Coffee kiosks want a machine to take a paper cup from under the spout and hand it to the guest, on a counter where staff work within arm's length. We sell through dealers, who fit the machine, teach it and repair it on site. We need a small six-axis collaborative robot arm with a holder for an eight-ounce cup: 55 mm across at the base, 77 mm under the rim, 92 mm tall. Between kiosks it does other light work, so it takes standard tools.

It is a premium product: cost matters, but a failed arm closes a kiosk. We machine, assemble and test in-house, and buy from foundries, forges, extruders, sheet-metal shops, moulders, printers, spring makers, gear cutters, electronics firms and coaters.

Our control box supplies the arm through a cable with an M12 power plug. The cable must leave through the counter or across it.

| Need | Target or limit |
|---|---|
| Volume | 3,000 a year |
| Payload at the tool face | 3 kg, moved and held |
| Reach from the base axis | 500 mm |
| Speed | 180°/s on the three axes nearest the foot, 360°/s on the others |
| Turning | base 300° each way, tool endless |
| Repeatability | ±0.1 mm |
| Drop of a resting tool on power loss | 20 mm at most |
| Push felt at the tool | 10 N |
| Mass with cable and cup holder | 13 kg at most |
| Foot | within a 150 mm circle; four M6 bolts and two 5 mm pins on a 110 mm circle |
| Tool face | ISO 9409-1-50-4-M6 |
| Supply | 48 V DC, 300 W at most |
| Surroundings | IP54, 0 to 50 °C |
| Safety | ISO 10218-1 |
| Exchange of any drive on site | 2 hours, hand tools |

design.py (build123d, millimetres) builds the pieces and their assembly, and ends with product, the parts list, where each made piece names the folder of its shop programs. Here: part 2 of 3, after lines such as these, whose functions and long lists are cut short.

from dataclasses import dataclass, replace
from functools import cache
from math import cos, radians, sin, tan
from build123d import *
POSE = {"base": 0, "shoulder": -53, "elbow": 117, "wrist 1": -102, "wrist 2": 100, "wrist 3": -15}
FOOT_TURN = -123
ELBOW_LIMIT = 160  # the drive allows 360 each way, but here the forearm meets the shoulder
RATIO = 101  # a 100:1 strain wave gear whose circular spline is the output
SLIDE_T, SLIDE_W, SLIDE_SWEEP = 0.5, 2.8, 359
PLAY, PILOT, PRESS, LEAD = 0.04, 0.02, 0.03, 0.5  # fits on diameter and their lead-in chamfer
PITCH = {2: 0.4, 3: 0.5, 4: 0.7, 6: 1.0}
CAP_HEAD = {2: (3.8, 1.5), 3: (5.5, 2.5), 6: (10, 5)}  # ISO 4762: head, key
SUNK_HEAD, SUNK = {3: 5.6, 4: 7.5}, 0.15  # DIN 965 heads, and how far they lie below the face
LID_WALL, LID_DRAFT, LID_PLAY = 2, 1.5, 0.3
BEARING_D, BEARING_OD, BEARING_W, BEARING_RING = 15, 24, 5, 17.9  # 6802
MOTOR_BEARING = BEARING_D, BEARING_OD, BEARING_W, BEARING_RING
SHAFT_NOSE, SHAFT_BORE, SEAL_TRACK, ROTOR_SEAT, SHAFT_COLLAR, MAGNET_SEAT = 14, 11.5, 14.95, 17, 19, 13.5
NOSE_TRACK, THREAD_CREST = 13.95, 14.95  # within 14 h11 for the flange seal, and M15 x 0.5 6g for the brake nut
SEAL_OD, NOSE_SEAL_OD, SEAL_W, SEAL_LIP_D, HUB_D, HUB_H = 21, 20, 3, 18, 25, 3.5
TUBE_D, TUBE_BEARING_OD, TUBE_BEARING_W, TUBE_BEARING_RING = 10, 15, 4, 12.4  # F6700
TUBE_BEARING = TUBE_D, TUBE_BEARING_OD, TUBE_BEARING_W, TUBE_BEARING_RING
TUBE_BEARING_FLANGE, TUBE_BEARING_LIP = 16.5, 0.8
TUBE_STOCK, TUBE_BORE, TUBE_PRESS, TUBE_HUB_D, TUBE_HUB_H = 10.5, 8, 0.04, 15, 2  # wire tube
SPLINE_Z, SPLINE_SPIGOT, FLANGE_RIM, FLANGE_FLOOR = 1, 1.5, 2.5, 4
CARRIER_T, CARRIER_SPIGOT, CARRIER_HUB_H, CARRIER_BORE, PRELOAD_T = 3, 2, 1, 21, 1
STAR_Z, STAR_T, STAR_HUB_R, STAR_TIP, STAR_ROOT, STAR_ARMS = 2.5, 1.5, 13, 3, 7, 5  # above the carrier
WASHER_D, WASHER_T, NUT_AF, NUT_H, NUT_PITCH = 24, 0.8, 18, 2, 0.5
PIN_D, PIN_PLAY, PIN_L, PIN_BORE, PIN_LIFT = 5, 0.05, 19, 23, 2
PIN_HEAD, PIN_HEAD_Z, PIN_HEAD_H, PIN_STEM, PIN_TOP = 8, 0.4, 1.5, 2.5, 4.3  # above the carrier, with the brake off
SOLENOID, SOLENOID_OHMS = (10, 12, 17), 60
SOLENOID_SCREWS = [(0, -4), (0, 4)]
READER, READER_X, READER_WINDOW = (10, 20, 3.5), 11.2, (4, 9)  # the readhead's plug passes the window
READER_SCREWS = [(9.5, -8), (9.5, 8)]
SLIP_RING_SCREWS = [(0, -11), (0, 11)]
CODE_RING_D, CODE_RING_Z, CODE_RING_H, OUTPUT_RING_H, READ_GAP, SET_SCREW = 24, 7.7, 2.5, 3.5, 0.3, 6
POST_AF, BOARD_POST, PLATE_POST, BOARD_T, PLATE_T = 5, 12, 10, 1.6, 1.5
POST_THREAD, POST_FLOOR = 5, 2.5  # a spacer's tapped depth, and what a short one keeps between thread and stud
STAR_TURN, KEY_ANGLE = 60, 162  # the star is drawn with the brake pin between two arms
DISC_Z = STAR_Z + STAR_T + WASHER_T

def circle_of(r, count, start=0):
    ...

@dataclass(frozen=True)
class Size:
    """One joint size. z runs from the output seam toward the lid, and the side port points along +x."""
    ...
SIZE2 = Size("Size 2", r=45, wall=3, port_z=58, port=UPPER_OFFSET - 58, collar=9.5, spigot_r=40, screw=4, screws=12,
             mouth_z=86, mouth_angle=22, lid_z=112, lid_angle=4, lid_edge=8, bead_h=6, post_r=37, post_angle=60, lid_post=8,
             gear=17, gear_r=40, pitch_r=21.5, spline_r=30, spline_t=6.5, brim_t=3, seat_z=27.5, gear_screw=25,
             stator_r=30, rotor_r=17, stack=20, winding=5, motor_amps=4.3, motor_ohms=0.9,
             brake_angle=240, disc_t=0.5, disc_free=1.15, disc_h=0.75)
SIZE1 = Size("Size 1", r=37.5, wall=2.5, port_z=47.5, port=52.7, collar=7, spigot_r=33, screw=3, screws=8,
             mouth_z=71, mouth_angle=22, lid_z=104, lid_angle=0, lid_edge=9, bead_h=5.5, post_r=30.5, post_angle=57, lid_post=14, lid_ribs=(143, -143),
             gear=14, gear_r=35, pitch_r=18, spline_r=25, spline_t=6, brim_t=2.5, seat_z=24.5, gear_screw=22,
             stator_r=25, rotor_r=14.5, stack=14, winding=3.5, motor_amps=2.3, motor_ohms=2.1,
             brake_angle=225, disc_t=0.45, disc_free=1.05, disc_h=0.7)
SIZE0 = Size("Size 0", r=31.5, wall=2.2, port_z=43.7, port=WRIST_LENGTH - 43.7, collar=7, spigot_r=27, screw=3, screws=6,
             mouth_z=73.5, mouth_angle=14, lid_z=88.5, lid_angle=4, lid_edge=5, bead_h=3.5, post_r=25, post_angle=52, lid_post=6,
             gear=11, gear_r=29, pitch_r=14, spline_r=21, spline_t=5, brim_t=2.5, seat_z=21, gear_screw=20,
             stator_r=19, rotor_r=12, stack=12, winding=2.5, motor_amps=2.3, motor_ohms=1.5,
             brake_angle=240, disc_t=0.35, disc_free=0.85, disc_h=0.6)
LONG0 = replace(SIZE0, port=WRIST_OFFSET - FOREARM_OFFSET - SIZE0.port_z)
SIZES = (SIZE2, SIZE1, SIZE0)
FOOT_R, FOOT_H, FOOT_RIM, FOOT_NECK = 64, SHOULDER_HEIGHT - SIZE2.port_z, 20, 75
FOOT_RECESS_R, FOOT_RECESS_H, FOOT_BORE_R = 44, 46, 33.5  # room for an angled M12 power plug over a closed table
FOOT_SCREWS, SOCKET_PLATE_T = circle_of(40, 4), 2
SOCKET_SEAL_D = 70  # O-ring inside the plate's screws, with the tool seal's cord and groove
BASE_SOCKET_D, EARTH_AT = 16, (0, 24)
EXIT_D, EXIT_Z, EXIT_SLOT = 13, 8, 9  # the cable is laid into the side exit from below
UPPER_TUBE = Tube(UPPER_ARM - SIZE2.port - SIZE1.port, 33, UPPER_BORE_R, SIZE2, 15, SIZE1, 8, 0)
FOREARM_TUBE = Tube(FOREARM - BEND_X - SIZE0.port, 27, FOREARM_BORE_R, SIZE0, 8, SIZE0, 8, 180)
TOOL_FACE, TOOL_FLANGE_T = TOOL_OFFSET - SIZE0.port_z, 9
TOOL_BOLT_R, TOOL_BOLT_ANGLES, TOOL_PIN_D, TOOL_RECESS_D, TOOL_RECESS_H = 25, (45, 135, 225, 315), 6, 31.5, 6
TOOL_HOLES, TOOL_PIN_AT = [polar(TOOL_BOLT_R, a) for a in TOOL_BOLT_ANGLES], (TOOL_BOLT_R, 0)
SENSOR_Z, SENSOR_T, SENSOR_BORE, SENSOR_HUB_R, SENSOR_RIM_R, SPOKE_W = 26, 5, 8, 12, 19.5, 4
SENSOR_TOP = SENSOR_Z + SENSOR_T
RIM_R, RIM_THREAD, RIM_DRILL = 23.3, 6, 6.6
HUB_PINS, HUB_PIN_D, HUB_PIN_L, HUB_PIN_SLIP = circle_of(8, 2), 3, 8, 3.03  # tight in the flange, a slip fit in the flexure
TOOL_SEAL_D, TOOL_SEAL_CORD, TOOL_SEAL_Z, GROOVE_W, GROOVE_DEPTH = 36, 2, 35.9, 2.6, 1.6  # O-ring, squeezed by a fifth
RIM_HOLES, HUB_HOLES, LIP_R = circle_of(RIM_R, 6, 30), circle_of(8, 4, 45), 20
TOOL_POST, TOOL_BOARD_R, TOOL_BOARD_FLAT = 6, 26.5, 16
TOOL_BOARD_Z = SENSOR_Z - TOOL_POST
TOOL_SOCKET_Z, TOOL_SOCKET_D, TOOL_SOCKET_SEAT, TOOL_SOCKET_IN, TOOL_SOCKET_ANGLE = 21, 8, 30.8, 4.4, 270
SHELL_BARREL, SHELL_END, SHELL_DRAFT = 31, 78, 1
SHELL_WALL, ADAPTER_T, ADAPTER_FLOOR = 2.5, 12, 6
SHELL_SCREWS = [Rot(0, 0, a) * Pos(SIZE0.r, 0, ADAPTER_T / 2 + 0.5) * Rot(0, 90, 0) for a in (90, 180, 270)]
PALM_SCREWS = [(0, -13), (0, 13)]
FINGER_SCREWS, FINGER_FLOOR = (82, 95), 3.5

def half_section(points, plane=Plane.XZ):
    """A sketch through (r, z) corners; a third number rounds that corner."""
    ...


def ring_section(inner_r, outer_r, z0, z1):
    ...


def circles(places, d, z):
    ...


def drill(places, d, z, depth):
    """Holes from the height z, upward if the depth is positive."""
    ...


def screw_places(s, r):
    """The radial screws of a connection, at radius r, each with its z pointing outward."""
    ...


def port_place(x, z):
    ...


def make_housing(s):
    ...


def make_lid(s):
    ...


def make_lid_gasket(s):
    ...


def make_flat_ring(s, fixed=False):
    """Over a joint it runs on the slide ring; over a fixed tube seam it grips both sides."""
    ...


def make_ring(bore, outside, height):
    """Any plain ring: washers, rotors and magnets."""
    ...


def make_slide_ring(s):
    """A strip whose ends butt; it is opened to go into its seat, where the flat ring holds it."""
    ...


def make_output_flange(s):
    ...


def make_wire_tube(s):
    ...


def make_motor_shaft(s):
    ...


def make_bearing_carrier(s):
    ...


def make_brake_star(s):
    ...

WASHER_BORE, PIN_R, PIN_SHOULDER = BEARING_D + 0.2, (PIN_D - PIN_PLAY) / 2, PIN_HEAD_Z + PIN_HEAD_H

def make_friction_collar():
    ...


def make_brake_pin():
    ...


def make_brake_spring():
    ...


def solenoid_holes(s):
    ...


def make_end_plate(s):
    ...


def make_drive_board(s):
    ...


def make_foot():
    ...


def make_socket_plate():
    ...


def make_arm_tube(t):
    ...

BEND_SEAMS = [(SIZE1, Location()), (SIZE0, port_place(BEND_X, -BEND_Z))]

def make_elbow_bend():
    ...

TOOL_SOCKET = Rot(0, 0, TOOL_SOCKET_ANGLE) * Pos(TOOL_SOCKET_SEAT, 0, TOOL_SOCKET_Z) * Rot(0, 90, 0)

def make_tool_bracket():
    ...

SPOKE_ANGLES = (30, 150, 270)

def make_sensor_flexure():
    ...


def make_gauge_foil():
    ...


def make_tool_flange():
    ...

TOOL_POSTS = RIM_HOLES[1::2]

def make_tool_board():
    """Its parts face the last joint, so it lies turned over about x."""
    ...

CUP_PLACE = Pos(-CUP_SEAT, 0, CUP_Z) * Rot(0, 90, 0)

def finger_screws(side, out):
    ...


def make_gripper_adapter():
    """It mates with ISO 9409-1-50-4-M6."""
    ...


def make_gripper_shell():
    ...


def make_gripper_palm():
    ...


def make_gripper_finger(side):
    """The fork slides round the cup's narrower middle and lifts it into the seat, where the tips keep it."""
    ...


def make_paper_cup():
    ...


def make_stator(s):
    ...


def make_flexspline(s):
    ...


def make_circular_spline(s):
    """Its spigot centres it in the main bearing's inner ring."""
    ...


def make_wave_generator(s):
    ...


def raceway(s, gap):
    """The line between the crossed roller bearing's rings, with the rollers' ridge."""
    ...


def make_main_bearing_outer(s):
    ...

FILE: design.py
def make_main_bearing_inner(s):
    floor = s.spline_top + SPLINE_SPIGOT + 0.3
    with BuildPart() as ring:
        revolve(half_section([(s.gear_r - 8, s.spline_top), *raceway(s, 0), (s.pitch_r + 1, s.brim_z), (s.pitch_r + 1, floor),
                              (s.centring_r, floor), (s.centring_r, s.spline_top)]), Axis.Z)
        drill(s.spline_holes, 3, s.spline_top, 8)
    return ring.part


def ball_track(r, width):
    middle = width / 2
    return [(r, 0), (r, middle - 1), (r - 0.6, middle - 0.6), (r - 0.6, middle + 0.6), (r, middle + 1), (r, width)]


def make_ball_bearing_outer(bore, outside, width, parting):
    with BuildPart() as ring:
        revolve(half_section([(outside / 2, width), (outside / 2, 0), *ball_track(parting / 2 + 0.03, width)]), Axis.Z)
        chamfer(ring.edges().filter_by(GeomType.CIRCLE).group_by(SortBy.RADIUS)[-1], 0.3)
    return ring.part


def make_ball_bearing_inner(bore, outside, width, parting):
    with BuildPart() as ring:
        revolve(half_section([(bore / 2, width), (bore / 2, 0), *ball_track(parting / 2, width)]), Axis.Z)
        chamfer(ring.edges().filter_by(GeomType.CIRCLE).group_by(SortBy.RADIUS)[0], 0.3)
    return ring.part


def make_tube_bearing_outer():
    with BuildPart() as ring:
        add(make_ball_bearing_outer(*TUBE_BEARING))
        revolve(ring_section(TUBE_BEARING_OD / 2 - 1, TUBE_BEARING_FLANGE / 2, TUBE_BEARING_W - TUBE_BEARING_LIP, TUBE_BEARING_W), Axis.Z)
    return ring.part


def make_disc_spring(s):
    """As fitted: its rim presses the friction washer, and the nut its bore."""
    inner, outer, land = WASHER_BORE / 2, WASHER_D / 2, 0.5
    with BuildPart() as disc:
        revolve(half_section([(outer - land, 0), (outer, 0), (outer, s.disc_t), (inner + land, s.disc_h), (inner, s.disc_h),
                              (inner, s.disc_h - s.disc_t)]), Axis.Z)
    return disc.part


def make_lip_seal(shaft, outside):
    r, rim = shaft / 2, outside / 2
    with BuildPart() as seal:
        revolve(half_section([(r + 0.8, 0), (rim - 0.3, 0), (rim, 0.3), (rim, SEAL_W), (rim - 1, SEAL_W), (rim - 1, 1), (r + 1.4, 1),
                              (r + 0.7, SEAL_W - 0.4), (r, SEAL_W - 0.4), (r, SEAL_W - 1)]), Axis.Z)
    return seal.part


PLUNGER_D, PLUNGER_L, PLUNGER_PLAY, PUSH_ROD, POLE_H = 4.5, 8, 0.2, 1.6, 5
SOLENOID_Z = BOARD_POST + BOARD_T + PLATE_POST - SOLENOID[2]


def make_solenoid():
    with BuildPart() as frame:
        with BuildSketch(Plane.XY.offset(SOLENOID_Z)):
            RectangleRounded(*SOLENOID[:2], 3)
        extrude(amount=SOLENOID[2])
        drill([(0, 0)], PUSH_ROD + PLUNGER_PLAY, SOLENOID_Z, POLE_H)
        drill([(0, 0)], PLUNGER_D + PLUNGER_PLAY, SOLENOID_Z + POLE_H, PLUNGER_L + PIN_LIFT)
        drill(SOLENOID_SCREWS, 2, SOLENOID_Z + SOLENOID[2], -4)
    return frame.part


def make_plunger():
    """Seated on its pole. Its rod only pushes on the brake pin, so the two needn't be in line."""
    with BuildPart() as plunger:
        extrude(circles([(0, 0)], PLUNGER_D, SOLENOID_Z + POLE_H), PLUNGER_L)
        extrude(circles([(0, 0)], PUSH_ROD, PIN_TOP), SOLENOID_Z + POLE_H - PIN_TOP)
    return plunger.part


def make_pin(d, length):
    with BuildPart() as pin:
        extrude(circles([(0, 0)], d, 0), length)
        chamfer(pin.edges().filter_by(GeomType.CIRCLE), 0.3)
    return pin.part


def make_encoder_reader():
    with BuildPart() as reader:
        with BuildSketch():
            with Locations((READER_X, 0)):
                RectangleRounded(*READER[:2], 3.5)
            Circle(TUBE_BEARING_OD / 2 + 0.5, mode=Mode.SUBTRACT)
        extrude(amount=-READER[2])
        drill(READER_SCREWS, 2, 0, -READER[2])
    return reader.part


def make_wire_bush():
    """A ribbed push-in bush with a round mouth, for each end of the wires' way through a joint."""
    r = TUBE_BORE / 2
    ribs = [corner for z in (-4, -2.5) for corner in ((r - 0.1, z), (r + 0.06, z + 1), (r + 0.06, z + 1.5))]
    with BuildPart() as bush:
        revolve(half_section([(r - 0.7, -4), *ribs, (r - 0.1, -1), (r - 0.1, 0), (r + 0.9, 0), (r + 0.9, 1.2), (r - 0.7, 1.2, 1.1)]), Axis.Z)
    return bush.part


TUBE_BEARING_Z = PLATE_T + TUBE_BEARING_LIP - TUBE_BEARING_W  # from the end plate's underside
OUTPUT_RING_Z = -READER[2] - READ_GAP - OUTPUT_RING_H / 2


def make_output_encoder_ring():
    """Its hub is set against the tube's bearing, which gives the reading gap."""
    with BuildPart() as ring:
        revolve(ring_section(TUBE_D / 2, CODE_RING_D / 2, -OUTPUT_RING_H / 2, OUTPUT_RING_H / 2), Axis.Z)
        revolve(ring_section(TUBE_D / 2, TUBE_D / 2 + 0.8, 0, TUBE_BEARING_Z - OUTPUT_RING_Z), Axis.Z)
        extrude(Rot(0, 90, 0) * circles([(0, 0)], 2, 0), CODE_RING_D, mode=Mode.SUBTRACT)
    return ring.part


def make_set_screw(d, length):
    with BuildPart() as screw:
        revolve(half_section([(0, -length), (0.38 * d, -length), (d / 2, 0.12 * d - length), (d / 2, 0), (0, 0)]), Axis.Z)
        with BuildSketch():
            RegularPolygon(0.26 * d, 6)
        extrude(amount=-d, mode=Mode.SUBTRACT)
    return screw.part


def make_o_ring(bore, cord):
    with BuildPart() as ring:
        Torus((bore + cord) / 2, cord / 2)
    return ring.part


SLIP_RING_D, SLIP_RING_H, SLIP_RING_STUB = 15.5, 8, 5


def make_slip_ring_case():
    with BuildPart() as case:
        with BuildSketch():
            SlotCenterToCenter(2 * SLIP_RING_SCREWS[1][1], 5, rotation=90)
        extrude(amount=3.5)
        extrude(circles([(0, 0)], SLIP_RING_D, 0), SLIP_RING_H)
        drill([(0, 0)], TUBE_BORE + 0.1, 0, SLIP_RING_H - 1.5)
        drill([(0, 0)], TUBE_BEARING_FLANGE + 0.5, 0, TUBE_BEARING_LIP + 0.3)
        drill(SLIP_RING_SCREWS, 2, 0, 3.5)
    return case.part


def make_slip_ring_rotor():
    """Its stub carries a rubber sleeve, by which the wire tube takes it along."""
    with BuildPart() as rotor:
        add(make_pin(TUBE_BORE - PLAY, SLIP_RING_STUB + SLIP_RING_H - 1.6))
        extrude(circles([(0, 0)], TUBE_BORE + 0.1, 1), SLIP_RING_STUB - 2)
    return rotor.part


def make_cap_screw(d, length):
    head, key = CAP_HEAD[d]
    with BuildPart() as screw:
        revolve(half_section([(0, -length), (0.38 * d, -length), (d / 2, 0.12 * d - length), (d / 2, 0), (head / 2, 0),
                              (head / 2, 0.9 * d), (head / 2 - 0.08 * d, d), (0, d)]), Axis.Z)
        with BuildSketch(Plane.XY.offset(d)):
            RegularPolygon(key / 2, 6, major_radius=False)
        extrude(amount=-0.55 * d, mode=Mode.SUBTRACT)
    return screw.part


def make_sunk_screw(d, length):
    head_r = SUNK_HEAD[d] / 2
    with BuildPart() as screw:
        revolve(half_section([(0, -length), (0.4 * d, -length), (d / 2, 0.1 * d - length), (d / 2, d / 2 - head_r), (head_r, 0), (0, 0)]), Axis.Z)
        with BuildSketch():
            RegularPolygon(0.45 * d, 6)  # six-lobe socket
        extrude(amount=-0.35 * d, mode=Mode.SUBTRACT)
    return screw.part


def make_pan_screw(d, length, lobes=False):
    """With a cross recess, or a six-lobe socket."""
    with BuildPart() as screw:
        revolve(half_section([(0, -length), (0.38 * d, -length), (d / 2, 0.12 * d - length), (d / 2, 0), (2.8, 0), (2.8, 2.4, 1.3), (0, 2.4)]), Axis.Z)
        with BuildSketch(Plane.XY.offset(2.4)):
            if lobes:
                Circle(1.4)
                with PolarLocations(1.55, 6):
                    Circle(0.55, mode=Mode.SUBTRACT)
            else:
                Rectangle(2.8, 0.7)
                Rectangle(0.7, 2.8)
        extrude(amount=-1.4, mode=Mode.SUBTRACT)
    return screw.part


def post_thread(length):
    return min(POST_THREAD, length - POST_FLOOR)


def make_post(length, stud):
    """A hexagon spacer with an M3 stud below and an M3 hole above."""
    with BuildPart() as post:
        with BuildSketch():
            RegularPolygon(POST_AF / 2, 6, major_radius=False)
        extrude(amount=length)
        extrude(circles([(0, 0)], 3, 0), -stud)
        drill([(0, 0)], 3, length, -post_thread(length))
    return post.part


def make_nut(d, across, height):
    with BuildPart() as nut:
        with BuildSketch():
            RegularPolygon(across / 2, 6, major_radius=False)
            Circle(d / 2, mode=Mode.SUBTRACT)
        extrude(amount=height)
    return nut.part


def make_lock_nut(d, across, height, overall):
    with BuildPart() as nut:
        add(make_nut(d, across, height))
        revolve(ring_section(d / 2, across / 2 - 0.2, height, overall), Axis.Z)
    return nut.part


def make_panel_socket(thread, inside, flange, nose, out, pins):
    """A round socket: its thread runs down from z = 0, its flange and nose stand up."""
    with BuildPart() as socket:
        revolve(half_section([(0, -inside), (thread / 2, -inside), (thread / 2, 0), (flange / 2, 0), (flange / 2, 2), (nose / 2, 2),
                              (nose / 2, out), (nose / 2 - 1, out), (nose / 2 - 1, out - 1), (0, out - 1)]), Axis.Z)
        drill([(0, 0), *circle_of(nose / 4, pins - 1)], nose / 10, out - 1, -3)
    return socket.part


def make_blanking_plug():
    with BuildPart() as plug:
        revolve(half_section([(0, 0), (EXIT_D / 2 + 0.1, 0, 0.8), (EXIT_D / 2 + 0.1, -7), (EXIT_D / 2 - 0.5, -8),
                              (EXIT_D / 2 - 2, -8), (EXIT_D / 2 - 2, -2), (0, -2)]), Axis.Z)
    return plug.part


# The chain from the foot to the tool

@dataclass(frozen=True)
class Joint:
    """One drive: where its housing and its output stand, and the links that they belong to."""
    name: str
    size: Size
    at: Location
    out: Location
    housing_link: str
    output_link: str
    housing: str


def port_of(s):
    return port_place(s.port, s.port_z)


def turn(angle):
    return Rot(0, 0, angle)


def up(z):
    return Pos(0, 0, z)


FLIP = Rot(180, 0, 0)
FOOT = turn(FOOT_TURN)
BASE = up(FOOT_H) * turn(90 + POSE["base"])
SHOULDER = BASE * port_of(SIZE2) * turn(90 + POSE["shoulder"])
UPPER = SHOULDER * port_of(SIZE2)
ELBOW = UPPER * up(UPPER_TUBE.length) * FLIP * port_of(SIZE1).inverse()
BEND = ELBOW * turn(POSE["elbow"] - 180)
FORE = BEND * BEND_SEAMS[1][1]
WRIST1 = FORE * up(FOREARM_TUBE.length) * Rot(0, 180, 0) * port_of(SIZE0).inverse()
WRIST2 = WRIST1 * turn(-90 - POSE["wrist 1"]) * port_of(LONG0).inverse()
WRIST3 = WRIST2 * turn(-POSE["wrist 2"]) * port_of(SIZE0).inverse()
TOOL = WRIST3 * turn(-POSE["wrist 3"]) * FLIP
GRIPPER = TOOL * up(TOOL_FACE)
LINKS = ["foot", "shoulder link", "upper arm", "forearm", "first wrist link", "second wrist link", "tool end"]
JOINTS = [Joint("base", SIZE2, BASE, FOOT * up(FOOT_H), LINKS[1], LINKS[0], "Size 2 housing-1"),
          Joint("shoulder", SIZE2, SHOULDER, BASE * port_of(SIZE2), LINKS[2], LINKS[1], "Size 2 housing-2"),
          Joint("elbow", SIZE1, ELBOW, BEND, LINKS[2], LINKS[3], "Size 1 housing-1"),
          Joint("wrist 1", SIZE0, WRIST1, WRIST2 * port_of(LONG0), LINKS[3], LINKS[4], "Size 0 housing-1"),
          Joint("wrist 2", SIZE0, WRIST2, WRIST3 * port_of(SIZE0), LINKS[4], LINKS[5], "Size 0 long housing-1"),
          Joint("wrist 3", SIZE0, WRIST3, TOOL * FLIP, LINKS[5], LINKS[6], "Size 0 housing-2")]
J1, J2, J3, J4, J5, J6 = JOINTS
# Every screwed connection: its name, size, seam and the link that carries its collar
SEAMS = [*[(j.name, j.size, j.out, j.output_link) for j in JOINTS],
         ("upper tube root", SIZE2, UPPER, LINKS[2]), ("upper tube end", SIZE1, ELBOW * port_of(SIZE1), LINKS[2]),
         ("forearm root", SIZE0, FORE, LINKS[3]), ("forearm end", SIZE0, WRIST1 * port_of(SIZE0), LINKS[3])]
JOINT_SEAMS, TUBE_SEAMS = SEAMS[:len(JOINTS)], SEAMS[len(JOINTS):]
SOCKET_PLATE = FOOT * up(FOOT_RECESS_H - SOCKET_PLATE_T)
WIRE_BUSHES = [*[j.out * up(j.size.tube_z) * FLIP for j in JOINTS], *[j.out * up(j.size.plate_top) for j in JOINTS[:-1]]]
SPLINE_SCREW, FINGER_SCREW, LID_SCREW, TOOL_BOARD_SCREW = 16, 9.5, 5, 4


def sized(s):
    return [j for j in JOINTS if j.size is s]


def radial_screws(d):
    return [(name, link, seam * place) for name, s, seam, link in SEAMS if s.screw == d for place in screw_places(s, s.band_r - SUNK)]


def output_ring_place(j):
    return j.at * turn(KEY_ANGLE) * up(j.size.plate_z + OUTPUT_RING_Z)


def post_places(j, z):
    return [j.at * turn(a) * Pos(j.size.post_r, 0, z) * turn(30) for a in j.size.post_angles]


if __name__ == "__main__":
    @cache
    def piece(make, *sizes):
        return make(*sizes)

    assembly = Compound(children=[
        FOOT * make_foot(),  # Foot-1
        SOCKET_PLATE * make_socket_plate(),  # Socket plate-1
        FOOT * up(FOOT_RECESS_H + TOOL_SEAL_CORD / 2) * make_o_ring(SOCKET_SEAL_D, TOOL_SEAL_CORD),  # Socket seal-1
        *[SOCKET_PLATE * Pos(at) * FLIP * piece(make_cap_screw, 3, 8) for at in FOOT_SCREWS],  # Socket plate screw
        SOCKET_PLATE * FLIP * make_panel_socket(BASE_SOCKET_D, 10, 20, 12, 13, 5),  # Base socket-1
        SOCKET_PLATE * up(SOCKET_PLATE_T) * make_nut(BASE_SOCKET_D, 19, 3),  # Base socket nut-1
        SOCKET_PLATE * Pos(EARTH_AT) * FLIP * piece(make_cap_screw, 3, 10),  # Earth stud-1
        SOCKET_PLATE * Pos(*EARTH_AT, SOCKET_PLATE_T) * make_lock_nut(3, 5.5, 2.4, 4),  # Earth nut-1
        FOOT * Pos(FOOT_R, 0, EXIT_Z) * Rot(0, 90, 0) * make_blanking_plug(),  # Blanking plug-1
        *[j.at * piece(make_housing, SIZE2) for j in (J1, J2)],  # Size 2 housing
        ELBOW * make_housing(SIZE1),  # Size 1 housing-1
        *[j.at * piece(make_housing, SIZE0) for j in (J4, J6)],  # Size 0 housing
        WRIST2 * make_housing(LONG0),  # Size 0 long housing-1
        UPPER * make_arm_tube(UPPER_TUBE),  # Upper tube-1
        BEND * make_elbow_bend(),  # Elbow bend-1
        FORE * make_arm_tube(FOREARM_TUBE),  # Forearm tube-1
        *[j.at * up(SIZE2.stack_z) * piece(make_stator, SIZE2) for j in sized(SIZE2)],  # Size 2 stator
        *[j.at * up(SIZE2.stack_z) * piece(make_ring, ROTOR_SEAT, 2 * SIZE2.rotor_r, SIZE2.stack) for j in sized(SIZE2)],  # Size 2 rotor
        *[j.at * piece(make_motor_shaft, SIZE2) for j in sized(SIZE2)],  # Size 2 motor shaft
        *[j.at * up(SIZE2.deck_z) * piece(make_bearing_carrier, SIZE2) for j in sized(SIZE2)],  # Size 2 bearing carrier
        *[j.at * piece(make_flexspline, SIZE2) for j in sized(SIZE2)],  # Size 2 flexspline
        *[j.at * piece(make_wave_generator, SIZE2) for j in sized(SIZE2)],  # Size 2 wave generator
        *[j.out * piece(make_circular_spline, SIZE2) for j in sized(SIZE2)],  # Size 2 circular spline
        *[j.at * piece(make_main_bearing_outer, SIZE2) for j in sized(SIZE2)],  # Size 2 main bearing outer ring
        *[j.out * piece(make_main_bearing_inner, SIZE2) for j in sized(SIZE2)],  # Size 2 main bearing inner ring
        *[j.at * Pos(*at, SIZE2.spline_top + 1) * FLIP * piece(make_cap_screw, 3, SIZE2.gear_screw) for j in sized(SIZE2) for at in SIZE2.gear_holes],  # Size 2 gear screw
        *[j.out * piece(make_output_flange, SIZE2) for j in sized(SIZE2)],  # Size 2 output flange
        *[j.out * piece(make_wire_tube, SIZE2) for j in sized(SIZE2)],  # Size 2 wire tube
        *[j.at * turn(STAR_TURN) * up(SIZE2.carrier_top + STAR_Z) * piece(make_brake_star, SIZE2) for j in sized(SIZE2)],  # Size 2 brake star
        *[j.at * up(SIZE2.board_z) * piece(make_drive_board, SIZE2) for j in sized(SIZE2)],  # Size 2 drive board
        *[j.at * up(SIZE2.plate_z) * piece(make_end_plate, SIZE2) for j in sized(SIZE2)],  # Size 2 end plate
        *[at * piece(make_post, SIZE2.lid_post, 6) for j in sized(SIZE2) for at in post_places(j, SIZE2.plate_top)],  # Size 2 lid post
        *[j.at * SIZE2.mouth.location * piece(make_lid_gasket, SIZE2) for j in sized(SIZE2)],  # Size 2 lid gasket
        *[j.at * piece(make_lid, SIZE2) for j in sized(SIZE2)],  # Size 2 lid
        *[j.out * up(-SLIDE_W / 2) * piece(make_slide_ring, SIZE2) for j in sized(SIZE2)],  # Size 2 slide ring
        *[seam * piece(make_flat_ring, s) for _, s, seam, _ in JOINT_SEAMS if s is SIZE2],  # Size 2 flat ring
        *[seam * piece(make_flat_ring, s, True) for _, s, seam, _ in TUBE_SEAMS if s is SIZE2],  # Size 2 tube ring
        *[j.at * up(SIZE1.stack_z) * piece(make_stator, SIZE1) for j in sized(SIZE1)],  # Size 1 stator
        *[j.at * up(SIZE1.stack_z) * piece(make_ring, ROTOR_SEAT, 2 * SIZE1.rotor_r, SIZE1.stack) for j in sized(SIZE1)],  # Size 1 rotor
        *[j.at * piece(make_motor_shaft, SIZE1) for j in sized(SIZE1)],  # Size 1 motor shaft
        *[j.at * up(SIZE1.deck_z) * piece(make_bearing_carrier, SIZE1) for j in sized(SIZE1)],  # Size 1 bearing carrier
        *[j.at * piece(make_flexspline, SIZE1) for j in sized(SIZE1)],  # Size 1 flexspline
        *[j.at * piece(make_wave_generator, SIZE1) for j in sized(SIZE1)],  # Size 1 wave generator
        *[j.out * piece(make_circular_spline, SIZE1) for j in sized(SIZE1)],  # Size 1 circular spline
        *[j.at * piece(make_main_bearing_outer, SIZE1) for j in sized(SIZE1)],  # Size 1 main bearing outer ring
        *[j.out * piece(make_main_bearing_inner, SIZE1) for j in sized(SIZE1)],  # Size 1 main bearing inner ring
        *[j.at * Pos(*at, SIZE1.spline_top + 1) * FLIP * piece(make_cap_screw, 3, SIZE1.gear_screw) for j in sized(SIZE1) for at in SIZE1.gear_holes],  # Size 1 gear screw
        *[j.out * piece(make_output_flange, SIZE1) for j in sized(SIZE1)],  # Size 1 output flange
        *[j.out * piece(make_wire_tube, SIZE1) for j in sized(SIZE1)],  # Size 1 wire tube
        *[j.at * turn(STAR_TURN) * up(SIZE1.carrier_top + STAR_Z) * piece(make_brake_star, SIZE1) for j in sized(SIZE1)],  # Size 1 brake star
        *[j.at * up(SIZE1.board_z) * piece(make_drive_board, SIZE1) for j in sized(SIZE1)],  # Size 1 drive board
        *[j.at * up(SIZE1.plate_z) * piece(make_end_plate, SIZE1) for j in sized(SIZE1)],  # Size 1 end plate
        *[at * piece(make_post, SIZE1.lid_post, 6) for j in sized(SIZE1) for at in post_places(j, SIZE1.plate_top)],  # Size 1 lid post
        *[j.at * SIZE1.mouth.location * piece(make_lid_gasket, SIZE1) for j in sized(SIZE1)],  # Size 1 lid gasket
        *[j.at * piece(make_lid, SIZE1) for j in sized(SIZE1)],  # Size 1 lid
        *[j.out * up(-SLIDE_W / 2) * piece(make_slide_ring, SIZE1) for j in sized(SIZE1)],  # Size 1 slide ring
        *[seam * piece(make_flat_ring, s) for _, s, seam, _ in JOINT_SEAMS if s is SIZE1],  # Size 1 flat ring
        *[seam * piece(make_flat_ring, s, True) for _, s, seam, _ in TUBE_SEAMS if s is SIZE1],  # Size 1 tube ring
        *[j.at * up(SIZE0.stack_z) * piece(make_stator, SIZE0) for j in sized(SIZE0)],  # Size 0 stator
        *[j.at * up(SIZE0.stack_z) * piece(make_ring, ROTOR_SEAT, 2 * SIZE0.rotor_r, SIZE0.stack) for j in sized(SIZE0)],  # Size 0 rotor
        *[j.at * piece(make_motor_shaft, SIZE0) for j in sized(SIZE0)],  # Size 0 motor shaft
        *[j.at * up(SIZE0.deck_z) * piece(make_bearing_carrier, SIZE0) for j in sized(SIZE0)],  # Size 0 bearing carrier
        *[j.at * piece(make_flexspline, SIZE0) for j in sized(SIZE0)],  # Size 0 flexspline
        *[j.at * piece(make_wave_generator, SIZE0) for j in sized(SIZE0)],  # Size 0 wave generator
        *[j.out * piece(make_circular_spline, SIZE0) for j in sized(SIZE0)],  # Size 0 circular spline
        *[j.at * piece(make_main_bearing_outer, SIZE0) for j in sized(SIZE0)],  # Size 0 main bearing outer ring
        *[j.out * piece(make_main_bearing_inner, SIZE0) for j in sized(SIZE0)],  # Size 0 main bearing inner ring
        *[j.at * Pos(*at, SIZE0.spline_top + 1) * FLIP * piece(make_cap_screw, 3, SIZE0.gear_screw) for j in sized(SIZE0) for at in SIZE0.gear_holes],  # Size 0 gear screw
        *[j.out * piece(make_output_flange, SIZE0) for j in sized(SIZE0)],  # Size 0 output flange
        *[j.out * piece(make_wire_tube, SIZE0) for j in sized(SIZE0)],  # Size 0 wire tube
        *[j.at * turn(STAR_TURN) * up(SIZE0.carrier_top + STAR_Z) * piece(make_brake_star, SIZE0) for j in sized(SIZE0)],  # Size 0 brake star
        *[j.at * up(SIZE0.board_z) * piece(make_drive_board, SIZE0) for j in (J4, J5)],  # Size 0 drive board
        WRIST3 * up(SIZE0.board_z) * make_drive_board(SIZE0),  # Last drive board-1
        *[j.at * up(SIZE0.plate_z) * piece(make_end_plate, SIZE0) for j in sized(SIZE0)],  # Size 0 end plate
        *[at * piece(make_post, SIZE0.lid_post, 6) for j in sized(SIZE0) for at in post_places(j, SIZE0.plate_top)],  # Size 0 lid post
        *[j.at * SIZE0.mouth.location * piece(make_lid_gasket, SIZE0) for j in sized(SIZE0)],  # Size 0 lid gasket
        *[j.at * piece(make_lid, SIZE0) for j in sized(SIZE0)],  # Size 0 lid
        *[j.out * up(-SLIDE_W / 2) * piece(make_slide_ring, SIZE0) for j in sized(SIZE0)],  # Size 0 slide ring
        *[seam * piece(make_flat_ring, s) for _, s, seam, _ in JOINT_SEAMS if s is SIZE0],  # Size 0 flat ring
        *[seam * piece(make_flat_ring, s, True) for _, s, seam, _ in TUBE_SEAMS if s is SIZE0],  # Size 0 tube ring
        *[j.at * up(z - BEARING_W) * piece(make_ball_bearing_outer, *MOTOR_BEARING) for j in JOINTS for z in (j.size.front_z, j.size.carrier_top)],  # Motor bearing outer ring
        *[j.at * up(z - BEARING_W) * piece(make_ball_bearing_inner, *MOTOR_BEARING) for j in JOINTS for z in (j.size.front_z, j.size.carrier_top)],  # Motor bearing inner ring
        *[j.at * up(j.size.floor_z - BEARING_W) * piece(make_ring, 20, BEARING_OD - 0.4, PRELOAD_T) for j in JOINTS],  # Bearing wave spring
        *[j.at * up(j.size.seal_z + SEAL_W) * FLIP * piece(make_lip_seal, SEAL_TRACK, SEAL_OD) for j in JOINTS],  # Bulkhead seal
        *[j.out * up(SPLINE_Z - SEAL_W) * piece(make_lip_seal, NOSE_TRACK, NOSE_SEAL_OD) for j in JOINTS],  # Flange seal
        *[j.out * Pos(*at, SPLINE_Z - FLANGE_FLOOR) * FLIP * piece(make_cap_screw, 3, SPLINE_SCREW) for j in JOINTS for at in j.size.spline_holes],  # Output screw
        *[j.at * up(j.size.carrier_top) * piece(make_friction_collar) for j in JOINTS],  # Friction collar
        *[j.at * up(j.size.carrier_top + STAR_Z + STAR_T) * piece(make_ring, WASHER_BORE, WASHER_D, WASHER_T) for j in JOINTS],  # Friction washer
        *[j.at * up(SIZE2.carrier_top + DISC_Z) * piece(make_disc_spring, SIZE2) for j in sized(SIZE2)],  # Size 2 brake disc spring
        *[j.at * up(SIZE1.carrier_top + DISC_Z) * piece(make_disc_spring, SIZE1) for j in sized(SIZE1)],  # Size 1 brake disc spring
        *[j.at * up(SIZE0.carrier_top + DISC_Z) * piece(make_disc_spring, SIZE0) for j in sized(SIZE0)],  # Size 0 brake disc spring
        *[j.at * up(j.size.nut_z) * piece(make_nut, BEARING_D, NUT_AF, NUT_H) for j in JOINTS],  # Brake nut
        *[j.at * j.size.brake_place * up(j.size.deck_z - PIN_BORE) * piece(make_brake_spring) for j in JOINTS],  # Brake spring
        *[j.at * j.size.brake_place * up(j.size.carrier_top) * piece(make_brake_pin) for j in JOINTS],  # Brake pin
        *[j.at * j.size.brake_place * up(j.size.carrier_top) * piece(make_solenoid) for j in JOINTS],  # Brake solenoid
        *[j.at * j.size.brake_place * up(j.size.carrier_top) * piece(make_plunger) for j in JOINTS],  # Solenoid plunger
        *[j.at * up(j.size.magnet_z) * piece(make_ring, MAGNET_SEAT, CODE_RING_D, CODE_RING_H) for j in JOINTS],  # Motor encoder ring
        *[output_ring_place(j) * piece(make_output_encoder_ring) for j in JOINTS],  # Output encoder ring
        *[output_ring_place(j) * Rot(0, 90, 0) * up(TUBE_D / 2 + SET_SCREW) * piece(make_set_screw, 2, SET_SCREW) for j in JOINTS],  # Encoder set screw
        *[at * piece(make_wire_bush) for at in WIRE_BUSHES],  # Wire bush
        *[j.at * up(j.size.plate_z) * piece(make_encoder_reader) for j in JOINTS],  # Output encoder reader
        *[j.at * up(j.size.plate_z + TUBE_BEARING_Z) * piece(make_tube_bearing_outer) for j in JOINTS],  # Tube bearing outer ring
        *[j.at * up(j.size.plate_z + TUBE_BEARING_Z) * piece(make_ball_bearing_inner, *TUBE_BEARING) for j in JOINTS],  # Tube bearing inner ring
        *[j.at * Pos(*at, j.size.plate_top) * piece(make_cap_screw, 2, 4) for j in JOINTS for at in READER_SCREWS + solenoid_holes(j.size)],  # Plate screw
        *[at * piece(make_post, BOARD_POST, 8) for j in JOINTS for at in post_places(j, j.size.carrier_top)],  # Board post
        *[at * piece(make_post, PLATE_POST, 6) for j in JOINTS for at in post_places(j, j.size.board_top)],  # Plate post
        *[at * piece(make_pan_screw, 3, LID_SCREW, True) for j in JOINTS for at in post_places(j, j.size.boss_z + LID_WALL)],  # Lid screw
        *[at * piece(make_sunk_screw, 4, SIZE2.screw_l) for _, _, at in radial_screws(4)],  # Radial screw M4
        *[at * piece(make_sunk_screw, 3, SIZE0.screw_l) for _, _, at in radial_screws(3)],  # Radial screw M3
        WRIST3 * up(SIZE0.plate_top) * make_slip_ring_case(),  # Slip ring case-1
        J6.out * up(SIZE0.plate_top - SLIP_RING_STUB) * make_slip_ring_rotor(),  # Slip ring rotor-1
        *[WRIST3 * Pos(*at, SIZE0.plate_z) * FLIP * piece(make_cap_screw, 2, 4) for at in SLIP_RING_SCREWS],  # Slip ring screw
        TOOL * make_tool_bracket(),  # Tool bracket-1
        TOOL * TOOL_SOCKET * make_panel_socket(TOOL_SOCKET_D, TOOL_SOCKET_IN, 11.5, 8, 8, 8),  # Tool socket-1
        TOOL * up(SENSOR_Z) * make_sensor_flexure(),  # Force sensor flexure-1
        TOOL * up(SENSOR_Z - 0.3) * make_gauge_foil(),  # Strain gauge foil-1
        *[TOOL * Pos(*at, SENSOR_Z) * FLIP * piece(make_cap_screw, 3, 10) for at in RIM_HOLES[::2] + HUB_HOLES],  # Sensor screw
        *[TOOL * turn(a + 60) * Pos(RIM_R, 0, SENSOR_Z) * FLIP * turn(30) * piece(make_post, TOOL_POST, 10) for a in SPOKE_ANGLES],  # Tool board post
        TOOL * up(TOOL_BOARD_Z) * FLIP * make_tool_board(),  # Tool board-1
        *[TOOL * Pos(*at, TOOL_BOARD_Z - BOARD_T) * FLIP * piece(make_pan_screw, 3, TOOL_BOARD_SCREW) for at in TOOL_POSTS],  # Tool board screw
        TOOL * make_tool_flange(),  # Tool flange-1
        TOOL * up(TOOL_SEAL_Z) * make_o_ring(TOOL_SEAL_D, TOOL_SEAL_CORD),  # Tool seal-1
        *[TOOL * Pos(*at, SENSOR_TOP - HUB_PIN_L / 2) * piece(make_pin, HUB_PIN_D, HUB_PIN_L) for at in HUB_PINS],  # Hub dowel

        TOOL * Pos(*TOOL_PIN_AT, TOOL_FACE - TOOL_RECESS_H) * make_pin(TOOL_PIN_D, 12),  # Gripper dowel-1
        GRIPPER * make_gripper_adapter(),  # Gripper adapter-1
        *[GRIPPER * Pos(*at, ADAPTER_FLOOR) * piece(make_cap_screw, 6, 14) for at in TOOL_HOLES],  # Gripper screw
        GRIPPER * make_gripper_shell(),  # Gripper shell-1
        *[GRIPPER * at * up(-SUNK) * piece(make_sunk_screw, 3, SIZE0.screw_l) for at in SHELL_SCREWS],  # Shell screw
        GRIPPER * make_gripper_palm(),  # Gripper palm-1
        *[GRIPPER * Pos(*at, SHELL_END - SHELL_WALL) * FLIP * piece(make_pan_screw, 2.9, FINGER_SCREW) for at in PALM_SCREWS],  # Palm screw
        GRIPPER * make_gripper_finger(1),  # Right finger-1
        GRIPPER * make_gripper_finger(-1),  # Left finger-1
        *[GRIPPER * at * piece(make_pan_screw, 2.9, FINGER_SCREW) for side in (1, -1) for at in finger_screws(side, FINGER_FLOOR)],  # Finger screw
        GRIPPER * CUP_PLACE * make_paper_cup(),  # Paper cup-1
    ])

    def own(j, name, count=1):
        """The copies in joint j of a piece that belongs to its size."""
        return [f"{j.size.name} {name}-{sized(j.size).index(j) * count + k + 1}" for k in range(count)]

    def shared(j, name, count=1):
        """The copies in joint j of a piece that all joints share."""
        return [f"{name}-{JOINTS.index(j) * count + k + 1}" for k in range(count)]

    def one(j, name):
        if j is J6 and name == "drive board":
            return "Last drive board-1"
        return (shared if name[0].isupper() else own)(j, name)[0]

    def output_screws(j):
        before = sum(other.size.screws for other in JOINTS[:JOINTS.index(j)])
        return [f"Output screw-{before + k + 1}" for k in range(j.size.screws)]

    def top_bush(j):
        """The wire bush at the lid end; the last joint has its slip ring there."""
        return [] if j is J6 else [f"Wire bush-{len(JOINTS) + JOINTS.index(j) + 1}"]

    def several(name, count):
        return [f"{name}-{k + 1}" for k in range(count)]

    def point(place, *at):
        return (place * Pos(*at)).position

    def way(place, *to):
        return point(place, *to) - place.position

    def put(copies, place, to, travel):
        return {"put": [copies] if isinstance(copies, str) else copies, "from": way(place, *to), "travel": travel}

    def made(name, material, finish, **more):
        return {name: {"folder": name.lower().replace(" ", "_"), "material": material, "finish": finish, **more}}

    def thread(male, d, start, end, pitch=None):
        return {"male": male, "d": d, "pitch": pitch or PITCH[d], "from": start, "to": end}

    def tapped(places, d, z, depth):
        return [thread(False, d, [*at, z], [*at, z + depth]) for at in places]

    def bought(name, material, finish, grams, **more):
        return {"bought": name, "material": material, "finish": finish, "grams": grams, **more}

    def post(length, stud):
        return bought(f"hexagon spacer M3x{length}, male-female, stud {stud}", "steel", "zinc steel", round(0.17 * length + 0.05 * stud, 1),
                      threads=[thread(True, 3, [0, 0, 0], [0, 0, -stud]), *tapped([(0, 0)], 3, length, -post_thread(length))])

    def sunk_screw(s):
        return bought(f"DIN 965 M{s.screw}x{s.screw_l} six-lobe countersunk screw 10.9, thread lock", "steel", "zinc steel", 0.3 * s.screw - 0.3,
                      threads=[thread(True, s.screw, [0, 0, (s.screw - SUNK_HEAD[s.screw]) / 2], [0, 0, -s.screw_l])])

    GREY, BLUE, BRIGHT, WROUGHT = "#858583 paint", "#92bfe3 plastic", "aluminium", "aluminium 6061-T6"
    LIDWARD, GEARWARD = (0, 0, 1), (0, 0, -1)
    # Lasting and peak torque at the joint (N m), speed (degrees a second), lasting and peak torque of the motor
    # The joint's figures are the gear's catalogue limits for average and repeated peak torque.
    RATINGS = {SIZE2: (39, 54, 180, 0.52, 0.75), SIZE1: (14, 28, 180, 0.27, 0.4), SIZE0: (8, 11, 360, 0.14, 0.2)}
    # Newtons on the brake star. It holds the joint's peak torque, and slips under the gear's momentary limit.
    BRAKE_CLAMP = {SIZE2: 200, SIZE1: 135, SIZE0: 53}
    BRAKE_SOLENOID = f"push solenoid 10x12x17, coned pole, {SOLENOID_OHMS} ohm: 3 N at {PIN_LIFT} mm on a 48 V pulse of 50 ms, and seated on 0.9 W"
    TUBE_BALL_BEARING = "flanged ball bearing F6700, 10x15x4"
    # Grams of stator, rotor, flexspline, wave generator, circular spline, and the main bearing's outer and inner ring
    GRAMS = {SIZE2: (310, 100, 52, 50, 60, 200, 220), SIZE1: (145, 45, 38, 32, 38, 150, 140), SIZE0: (63, 20, 28, 15, 26, 100, 70)}

    # Lid and shell screws clamp PC-ABS: they go in dry, and their nylon patch keeps them tight.
    # Every other screw and post in a metal thread goes in with medium thread lock.
    pieces = {
        **made("Foot", WROUGHT, BRIGHT), **made("Socket plate", "aluminium 5052-H32", BRIGHT),
        **made("Upper tube", WROUGHT, BRIGHT), **made("Forearm tube", WROUGHT, BRIGHT),
        **made("Elbow bend", "aluminium A380", GREY), **made("Size 0 long housing", "aluminium A380", GREY),
        **made("Friction collar", "phosphor bronze", "bronze"), **made("Brake pin", "alloy steel 42CrMo4", "blackened steel"),
        **made("Brake spring", "stainless steel 304", "stainless steel"),
        **made("Tool bracket", WROUGHT, BRIGHT), **made("Tool flange", WROUGHT, BRIGHT),
        **made("Force sensor flexure", "aluminium 7075-T6", BRIGHT), **made("Tool board", "FR4", "green plastic"),
        **made("Last drive board", "FR4", "green plastic"),
        **made("Gripper adapter", WROUGHT, BRIGHT), **made("Gripper shell", "PC-ABS", "#202226 plastic"),
        **made("Gripper palm", "PA12", "#202226 plastic"), **made("Right finger", "PA12", "#202226 plastic"),
        **made("Left finger", "PA12", "#202226 plastic"),
        "Paper cup": bought("paper cup 8 oz", "card", "white paint", 8, prop=True),
        "Base socket": bought("M12 power panel plug, L-coded, 4 + FE, 63 V 16 A, M16 mounting, with leads", "brass", "nickel", 22,
                              threads=[thread(True, BASE_SOCKET_D, [0, 0, 0], [0, 0, -10], 1.5)]),
        "Base socket nut": bought("lock nut M16x1.5", "brass", "nickel", 3, threads=[thread(False, BASE_SOCKET_D, [0, 0, 0], [0, 0, 3], 1.5)]),
        "Tool socket": bought("M8 panel socket, 8 pins, 30 V 1.5 A, sealed, with leads", "brass", "nickel", 5,
                              threads=[thread(True, TOOL_SOCKET_D, [0, 0, 0], [0, 0, -TOOL_SOCKET_IN], 0.5)]),
        "Blanking plug": bought("blanking plug for a 13 mm hole", "rubber EPDM", "black rubber", 1),
        "Motor bearing outer ring": {"bought": "BEARING 6802"}, "Motor bearing inner ring": {"bought": "BEARING 6802"},
        "Bearing wave spring": bought("wave spring for a 24 mm bore, free height 2, 45 N at 1", "spring steel", "steel", 0.3),
        "Friction washer": bought("thrust washer 15x24x0.8", "phosphor bronze", "bronze", 1.9),
        "Brake nut": bought("thin hexagon nut M15x0.5, thread lock", "stainless steel", "stainless steel", 1.7,
                            threads=[thread(False, BEARING_D, [0, 0, 0], [0, 0, NUT_H], NUT_PITCH)]),
        "Bulkhead seal": bought("shaft seal G 15x21x3", "rubber NBR", "black rubber", 1.3),
        "Flange seal": bought("shaft seal G 14x20x3", "rubber NBR", "black rubber", 1.2),
        "Brake solenoid": bought(BRAKE_SOLENOID, "steel", "zinc steel", 11, threads=tapped(SOLENOID_SCREWS, 2, SOLENOID_Z + SOLENOID[2], -4)),
        "Solenoid plunger": bought(BRAKE_SOLENOID, "steel", "steel", 1.3),
        "Motor encoder ring": bought("encoder ring magnet 13.5x24x2.5, diametral, N35SH", "sintered NdFeB", "nickel", 5.8),
        "Output encoder ring": bought("absolute magnetic encoder ring, bore 10, on a steel hub with set screw", "stainless steel", "dark grey plastic", 9,
                                      threads=[thread(False, 2, [CODE_RING_D / 2, 0, 0], [TUBE_D / 2, 0, 0])]),
        "Wire bush": bought("ribbed push-in cable bush for an 8 mm hole", "PA6", "black plastic", 0.1),
        "Output encoder reader": bought("absolute magnetic encoder readhead with leads, SPI, 3.3 V 30 mA", "FR4", "green plastic", 2,
                                        threads=tapped(READER_SCREWS, 2, 0, -READER[2])),
        "Tube bearing outer ring": bought(TUBE_BALL_BEARING, "steel", "steel", 1.4),
        "Tube bearing inner ring": bought(TUBE_BALL_BEARING, "steel", "steel", 0.7),
        "Strain gauge foil": bought("strain gauge foil, six half bridges of 1 kohm and one for reference, with leads", "PET", "#b8742c plastic", 0.3),
        "Slip ring case": bought("slip ring, 4 ways, 60 V 2 A", "PBT-GF30", "black plastic", 4, threads=tapped(SLIP_RING_SCREWS, 2, 0, 3.5)),
        "Slip ring rotor": bought("slip ring, 4 ways, 60 V 2 A", "PBT-GF30", "brass", 2),
        "Board post": post(BOARD_POST, 8), "Plate post": post(PLATE_POST, 6), "Tool board post": post(TOOL_POST, 10),
        "Radial screw M4": sunk_screw(SIZE2), "Radial screw M3": sunk_screw(SIZE0),
        "Output screw": {"bought": f"ISO4762 M3x{SPLINE_SCREW}"},
        "Lid screw": bought(f"ISO 14583 M3x{LID_SCREW} six-lobe pan head screw, nylon patch", "stainless steel", "stainless steel", 0.7,
                            threads=[thread(True, 3, [0, 0, 0], [0, 0, -LID_SCREW])]),
        "Plate screw": {"bought": "ISO4762 M2x4"}, "Slip ring screw": {"bought": "ISO4762 M2x4"},
        "Socket plate screw": {"bought": "ISO4762 M3x8"}, "Earth stud": {"bought": "ISO4762 M3x10"}, "Earth nut": {"bought": "ISO10511 M3"},
        "Sensor screw": {"bought": "ISO4762 M3x10"}, "Tool board screw": {"bought": f"ISO7045 M3x{TOOL_BOARD_SCREW}"},
        "Socket seal": {"bought": f"ORING {SOCKET_SEAL_D}x{TOOL_SEAL_CORD}"},
        "Tool seal": {"bought": f"ORING {TOOL_SEAL_D}x{TOOL_SEAL_CORD}"}, "Hub dowel": {"bought": f"ISO2338 {HUB_PIN_D}x{HUB_PIN_L}"},
        "Encoder set screw": {"bought": f"ISO4026 M2x{SET_SCREW}"},
        "Gripper dowel": {"bought": "ISO2338 6x12"}, "Gripper screw": {"bought": "ISO4762 M6x14", "finish": "blackened steel"},
        "Finger screw": {"bought": f"TAPPING 2.9x{FINGER_SCREW}"}, "Palm screw": {"bought": f"TAPPING 2.9x{FINGER_SCREW}"},
        "Shell screw": sunk_screw(SIZE0) | {"bought": "DIN 965 M3x8 countersunk screw, black, nylon patch", "finish": "blackened steel"},
    }
    for s in SIZES:
        grams = GRAMS[s]
        motor = f"frameless brushless servo motor {2 * s.stator_r}x{s.stack}, 48 V, {RATINGS[s][3]} N m, peak {RATINGS[s][4]} N m"
        motor += f", {s.motor_ohms} ohm, with a thermistor in the winding"
        gear = f"strain wave reducer size {s.gear}, ratio 100, hollow hat type" + ", high-torque series" * (s is SIZE1)
        bearing = f"crossed roller bearing {2 * s.pitch_r + 2:g}x{2 * s.gear_r}x{s.brim_z - s.spline_top:g}, sealed, with centring recess and mounting holes"
        pieces |= {
            **made(f"{s.name} housing", "aluminium A380", GREY), **made(f"{s.name} lid", "PC-ABS", BLUE),
            **made(f"{s.name} lid gasket", "foam", "black rubber"), **made(f"{s.name} flat ring", "rubber NBR", "black rubber"),
            **made(f"{s.name} tube ring", "rubber NBR", "black rubber"),
            **made(f"{s.name} slide ring", "PTFE", "white plastic", flexible=True),
            **made(f"{s.name} output flange", "aluminium 7075-T6", BRIGHT), **made(f"{s.name} wire tube", WROUGHT, BRIGHT),
            **made(f"{s.name} motor shaft", "alloy steel 42CrMo4", "steel", threads=[
                thread(True, BEARING_D, [0, 0, s.magnet_z], [0, 0, s.carrier_top + DISC_Z], NUT_PITCH)]),
            **made(f"{s.name} bearing carrier", WROUGHT, BRIGHT),
            **made(f"{s.name} brake star", "spring steel", "blackened steel"), **made(f"{s.name} end plate", "aluminium 5052-H32", BRIGHT),
            **made(f"{s.name} drive board", "FR4", "green plastic"),
            f"{s.name} stator": bought(motor, "steel", "copper", grams[0]), f"{s.name} rotor": bought(motor, "steel", "nickel", grams[1]),
            f"{s.name} flexspline": bought(gear, "steel", "steel", grams[2]), f"{s.name} wave generator": bought(gear, "steel", "steel", grams[3]),
            f"{s.name} circular spline": bought(gear, "ductile iron", "steel", grams[4]),
            f"{s.name} main bearing outer ring": bought(bearing, "steel", "steel", grams[5]),
            f"{s.name} main bearing inner ring": bought(bearing, "steel", "steel", grams[6], threads=tapped(s.spline_holes, 3, s.spline_top, 8)),
            f"{s.name} brake disc spring": bought(f"disc spring {WASHER_D}x{WASHER_BORE}, {s.disc_t} thick, free height {s.disc_free}, "
                                                  f"{BRAKE_CLAMP[s]} N at {s.disc_h}", "spring steel", "steel", round(2.1 * s.disc_t, 1)),
            f"{s.name} gear screw": {"bought": f"ISO4762 M3x{s.gear_screw}"}, f"{s.name} lid post": post(s.lid_post, 6),
        }

    bodies = {link: [] for link in LINKS}
    joins, joints, couples, followers, drives, stops, springs = [], [], [], [], [], [], []
    for j, on, moves in zip(JOINTS, LINKS, LINKS[1:]):
        s, rotor, brake, plunger = j.size, f"{j.name} rotor", f"{j.name} brake pin", f"{j.name} plunger"
        outer, inner = shared(j, "Motor bearing outer ring", 2), shared(j, "Motor bearing inner ring", 2)
        bodies[j.housing_link] += [
            j.housing, *outer, *own(j, "gear screw", s.screws), *own(j, "lid post", 3), *shared(j, "Plate screw", 4),
            *[copy for name in ("Board post", "Plate post", "Lid screw") for copy in shared(j, name, 3)],
            *[one(j, name) for name in ("stator", "bearing carrier", "flexspline", "main bearing outer ring", "drive board", "end plate",
                                        "lid gasket", "lid", "Bearing wave spring", "Bulkhead seal", "Brake spring", "Brake solenoid",
                                        "Output encoder reader", "Tube bearing outer ring")]]
        bodies[j.output_link] += [*output_screws(j), *[one(j, name) for name in (
            "circular spline", "main bearing inner ring", "output flange", "wire tube", "slide ring", "Flange seal", "Output encoder ring",
            "Encoder set screw", "Tube bearing inner ring", "Wire bush")], *top_bush(j)]
        bodies[rotor] = [*inner, *[one(j, name) for name in (
            "motor shaft", "rotor", "wave generator", "brake star", "Friction collar", "Friction washer", "brake disc spring", "Brake nut",
            "Motor encoder ring")]]  # the star is only clamped by friction, and slips when the pin catches it at speed
        bodies[brake], bodies[plunger] = [one(j, "Brake pin")], [one(j, "Solenoid plunger")]
        shaft = one(j, "motor shaft")
        joins += [[one(j, "stator"), j.housing, "glue"], [one(j, "rotor"), shaft, "glue"], [one(j, "wave generator"), shaft, "press"],
                  [inner[0], shaft, "press"], [inner[1], shaft, "press"], [outer[1], one(j, "bearing carrier"), "glue"],
                  [one(j, "Bulkhead seal"), j.housing, "press"], [one(j, "Flange seal"), one(j, "output flange"), "press"],
                  [one(j, "wire tube"), one(j, "output flange"), "press"], [one(j, "Tube bearing outer ring"), one(j, "end plate"), "glue"],
                  [one(j, "Motor encoder ring"), shaft, "glue"],
                  [one(j, "Brake nut"), shaft, "glue"],  # screwed on and set, then held by thread lock
                  *[[bush, one(j, "wire tube"), "press"] for bush in (one(j, "Wire bush"), *top_bush(j))]]
        axis = way(j.at, 0, 0, -1 if s is SIZE0 else 1)
        limit = ELBOW_LIMIT if j is J3 else 360
        travel = {} if j is J6 else {"range": [-limit - POSE[j.name], limit - POSE[j.name]]}
        joints += [{"name": j.name, "type": "hinge", "on": on, "moves": moves, "at": point(j.at, 0, 0, s.seat_z / 2), "axis": axis, **travel},
                   {"name": rotor, "type": "hinge", "on": j.housing_link, "moves": rotor, "at": point(j.at, 0, 0, s.stack_z), "axis": axis},
                   *[{"name": body, "type": "slide", "on": j.housing_link, "moves": body, "at": point(j.at, *s.brake_at, z),
                      "axis": way(j.at, *LIDWARD), "range": [0, PIN_LIFT]} for body, z in ((plunger, s.board_top), (brake, s.deck_z))]]
        followers.append({"joint": brake, "between": [one(j, "Brake pin"), one(j, "Solenoid plunger")], "toward": 1})
        couples.append({"follows": rotor, "drive": j.name, "ratio": RATIO if j.housing_link == on else -RATIO,
                        "between": [one(j, "wave generator"), one(j, "circular spline")], "unit": True})
        drives.append({"joint": j.name, "by": [one(j, "stator"), one(j, "rotor")], "rated": RATINGS[s][0], "peak": RATINGS[s][1],
                       "speed": RATINGS[s][2], "brake": True})
        stops += [{"joint": plunger, "at": end, "between": [one(j, "Solenoid plunger"), one(j, "Brake solenoid")]} for end in (0, PIN_LIFT)]
        springs.append({"copy": one(j, "Brake spring"), "from": [j.housing_link, point(j.at, *s.brake_at, s.deck_z - PIN_BORE)],
                        "to": [brake, point(j.at, *s.brake_at, s.carrier_top - PIN_L)]})

    def seam_parts(name):
        """The radial screws of a connection with their places, and its flat ring."""
        s = next(seam[1] for seam in SEAMS if seam[0] == name)
        screws = [(f"Radial screw M{s.screw}-{k + 1}", at) for k, (seam, _, at) in enumerate(radial_screws(s.screw)) if seam == name]
        kind, seams = ("tube ring", TUBE_SEAMS) if name in [seam[0] for seam in TUBE_SEAMS] else ("flat ring", JOINT_SEAMS)
        return screws, f"{s.name} {kind}-{[seam[0] for seam in seams if seam[1] is s].index(name) + 1}"

    for name, _, _, link in SEAMS:
        screws, ring = seam_parts(name)
        bodies[link] += [ring, *[copy for copy, _ in screws]]
    bodies["upper arm"] += ["Upper tube-1"]
    bodies["forearm"] += ["Elbow bend-1", "Forearm tube-1"]
    bodies["second wrist link"] += ["Slip ring case-1", *several("Slip ring screw", 2)]
    bodies["tool end"] += ["Slip ring rotor-1", "Tool bracket-1", "Tool socket-1", "Force sensor flexure-1", "Strain gauge foil-1", "Tool board-1",
                           "Tool flange-1", "Gripper dowel-1", "Gripper adapter-1", "Gripper shell-1", "Gripper palm-1",
                           *several("Shell screw", 3), *several("Palm screw", 2), "Right finger-1", "Left finger-1", "Paper cup-1",
                           *several("Sensor screw", 7), *several("Tool board post", 3), *several("Tool board screw", 3),
                           *several("Gripper screw", 4), *several("Finger screw", 4), "Tool seal-1", *several("Hub dowel", 2)]
    joins += [["Blanking plug-1", "Foot-1", "press"], ["Slip ring rotor-1", one(J6, "wire tube"), "press"],  # by its rubber sleeve
              ["Strain gauge foil-1", "Force sensor flexure-1", "glue"],
              *[[pin, "Tool flange-1", "press"] for pin in ("Gripper dowel-1", *several("Hub dowel", 2))]]  # m6 in H7 with retaining compound

    def build_joint(j):
        """A joint is built aside: motor from the lid side, gear from the output side, then brake and electronics."""
        s = j.size
        outer, inner = shared(j, "Motor bearing outer ring", 2), shared(j, "Motor bearing inner ring", 2)

        def above(*names):
            return [put(one(j, name) if isinstance(name, str) else name, j.at, LIDWARD, 120) for name in names]

        def below(*names):
            return [put(one(j, name) if isinstance(name, str) else name, j.at, GEARWARD, 120) for name in names]

        def group(name, first, steps):
            return {"group": f"{j.name} {name}", "steps": [{"put": [first]}, *steps]}

        slip_ring = [*above(["Slip ring case-1", "Slip ring rotor-1"]), *below(several("Slip ring screw", 2))] if j is J6 else []
        return [
            group("shaft set", one(j, "motor shaft"), [*above("rotor", [outer[1], inner[1]]), *below([outer[0], inner[0]])]),
            group("flange set", one(j, "output flange"), [*above("Flange seal", "wire tube", *[[bush] for bush in top_bush(j)]), *below("Wire bush")]),
            group("plate set", one(j, "end plate"), [
                *below("Output encoder reader", [one(j, "Brake solenoid"), one(j, "Solenoid plunger")]),
                *above([one(j, "Tube bearing outer ring"), one(j, "Tube bearing inner ring")], shared(j, "Plate screw", 4)), *slip_ring]),
            group("joint", j.housing, [
                *above("Bulkhead seal", "Bearing wave spring", "stator", [f"@{j.name} shaft set"], "bearing carrier", shared(j, "Board post", 3)),
                *below("flexspline", [one(j, "main bearing outer ring"), one(j, "main bearing inner ring")], own(j, "gear screw", s.screws),
                       "wave generator", "circular spline", [f"@{j.name} flange set"], output_screws(j)),
                *above("Brake spring", "Brake pin", "Friction collar", "brake star", "Friction washer", "brake disc spring", "Brake nut",
                       "Motor encoder ring", "drive board", shared(j, "Plate post", 3), "Output encoder ring", [f"@{j.name} plate set"],
                       own(j, "lid post", 3)),
                put(one(j, "Encoder set screw"), output_ring_place(j), (1, 0, 0), 8)])]

    def screw_up(name):
        return [put(copy, at, (0, 0, 1), 15) for copy, at in seam_parts(name)[0]]

    def close_up(j):
        return [put(copies, j.at, LIDWARD, 50) for copies in (one(j, "lid gasket"), one(j, "lid"), shared(j, "Lid screw", 3))]

    order = [
        {"put": ["Foot-1"]}, put("Blanking plug-1", FOOT, (1, 0, 0), 15),
        {"group": "socket set", "steps": [{"put": ["Socket plate-1"]}, put(["Base socket-1", "Earth stud-1"], FOOT, (0, 0, -1), 20),
                                          put(["Base socket nut-1", "Earth nut-1"], FOOT, (0, 0, 1), 20)]},
        put("Socket seal-1", FOOT, (0, 0, -1), 40),
        put("@socket set", FOOT, (0, 0, -1), 40), put(several("Socket plate screw", 4), FOOT, (0, 0, -1), 30),
        *build_joint(J1), put("@base joint", J1.at, LIDWARD, 30), *screw_up("base"),
        *build_joint(J2), put("@shoulder joint", J2.at, LIDWARD, 30), *screw_up("shoulder"),
        put("Upper tube-1", UPPER, (0, 0, 1), 30), *screw_up("upper tube root"),
        *build_joint(J3), put("@elbow joint", UPPER, (0, 0, 1), 30), *screw_up("upper tube end"),
        put("Elbow bend-1", BEND, GEARWARD, 30), *screw_up("elbow"),
        put("Forearm tube-1", FORE, (0, 0, 1), 30), *screw_up("forearm root"),
        *build_joint(J4), put("@wrist 1 joint", FORE, (0, 0, 1), 30), *screw_up("forearm end"),
        *build_joint(J5), put("@wrist 2 joint", J4.at, GEARWARD, 30), *screw_up("wrist 1"),
        *build_joint(J6), put("@wrist 3 joint", J5.at, GEARWARD, 30), *screw_up("wrist 2"),
        {"group": "tool flange set", "steps": [{"put": ["Tool flange-1"]}, put(several("Hub dowel", 2), TOOL, (0, 0, -1), 15),
                                               put("Tool seal-1", TOOL, (0, 0, -1), 15)]},
        {"group": "tool set", "steps": [
            {"put": ["Tool bracket-1"]}, put("Force sensor flexure-1", TOOL, (0, 0, -1), 40), put("Strain gauge foil-1", TOOL, (0, 0, -1), 40),
            put("@tool flange set", TOOL, (0, 0, 1), 20),
            *[put(copies, TOOL, (0, 0, -1), 40) for copies in (
                several("Sensor screw", 7), several("Tool board post", 3), "Tool board-1", several("Tool board screw", 3))],
            put("Tool socket-1", TOOL * TOOL_SOCKET, (0, 0, 1), 15)]},
        put("@tool set", TOOL, (0, 0, 1), 30), *screw_up("wrist 3"),
        {"put": [one(j, "slide ring") for j in JOINTS], "in_place": "opened"},
        # Each flat ring waits, stretched, on its housing or tube while the seam is screwed up, and is then drawn over it
        {"put": [seam_parts(seam[0])[1] for seam in SEAMS], "in_place": "opened"},
        *[step for j in JOINTS for step in close_up(j)],
        *[put(copies, TOOL, (0, 0, 1), 130) for copies in ("Gripper dowel-1", "Gripper adapter-1", several("Gripper screw", 4))],
        {"group": "shell set", "steps": [{"put": ["Gripper shell-1"]}, put("Gripper palm-1", TOOL, (0, 0, 1), 10),
                                         put(several("Palm screw", 2), TOOL, (0, 0, -1), 100)]},
        put("@shell set", TOOL, (0, 0, 1), 20), *[put(copy, GRIPPER * at, (0, 0, 1), 15) for copy, at in zip(several("Shell screw", 3), SHELL_SCREWS)],
        put("Right finger-1", TOOL, (0, 1, 0), 30), put(several("Finger screw", 4)[:2], TOOL, (0, 1, 0), 20),
        put("Left finger-1", TOOL, (0, -1, 0), 30), put(several("Finger screw", 4)[2:], TOOL, (0, -1, 0), 20),
        put("Paper cup-1", TOOL, (1, 0, 0), 100),
    ]
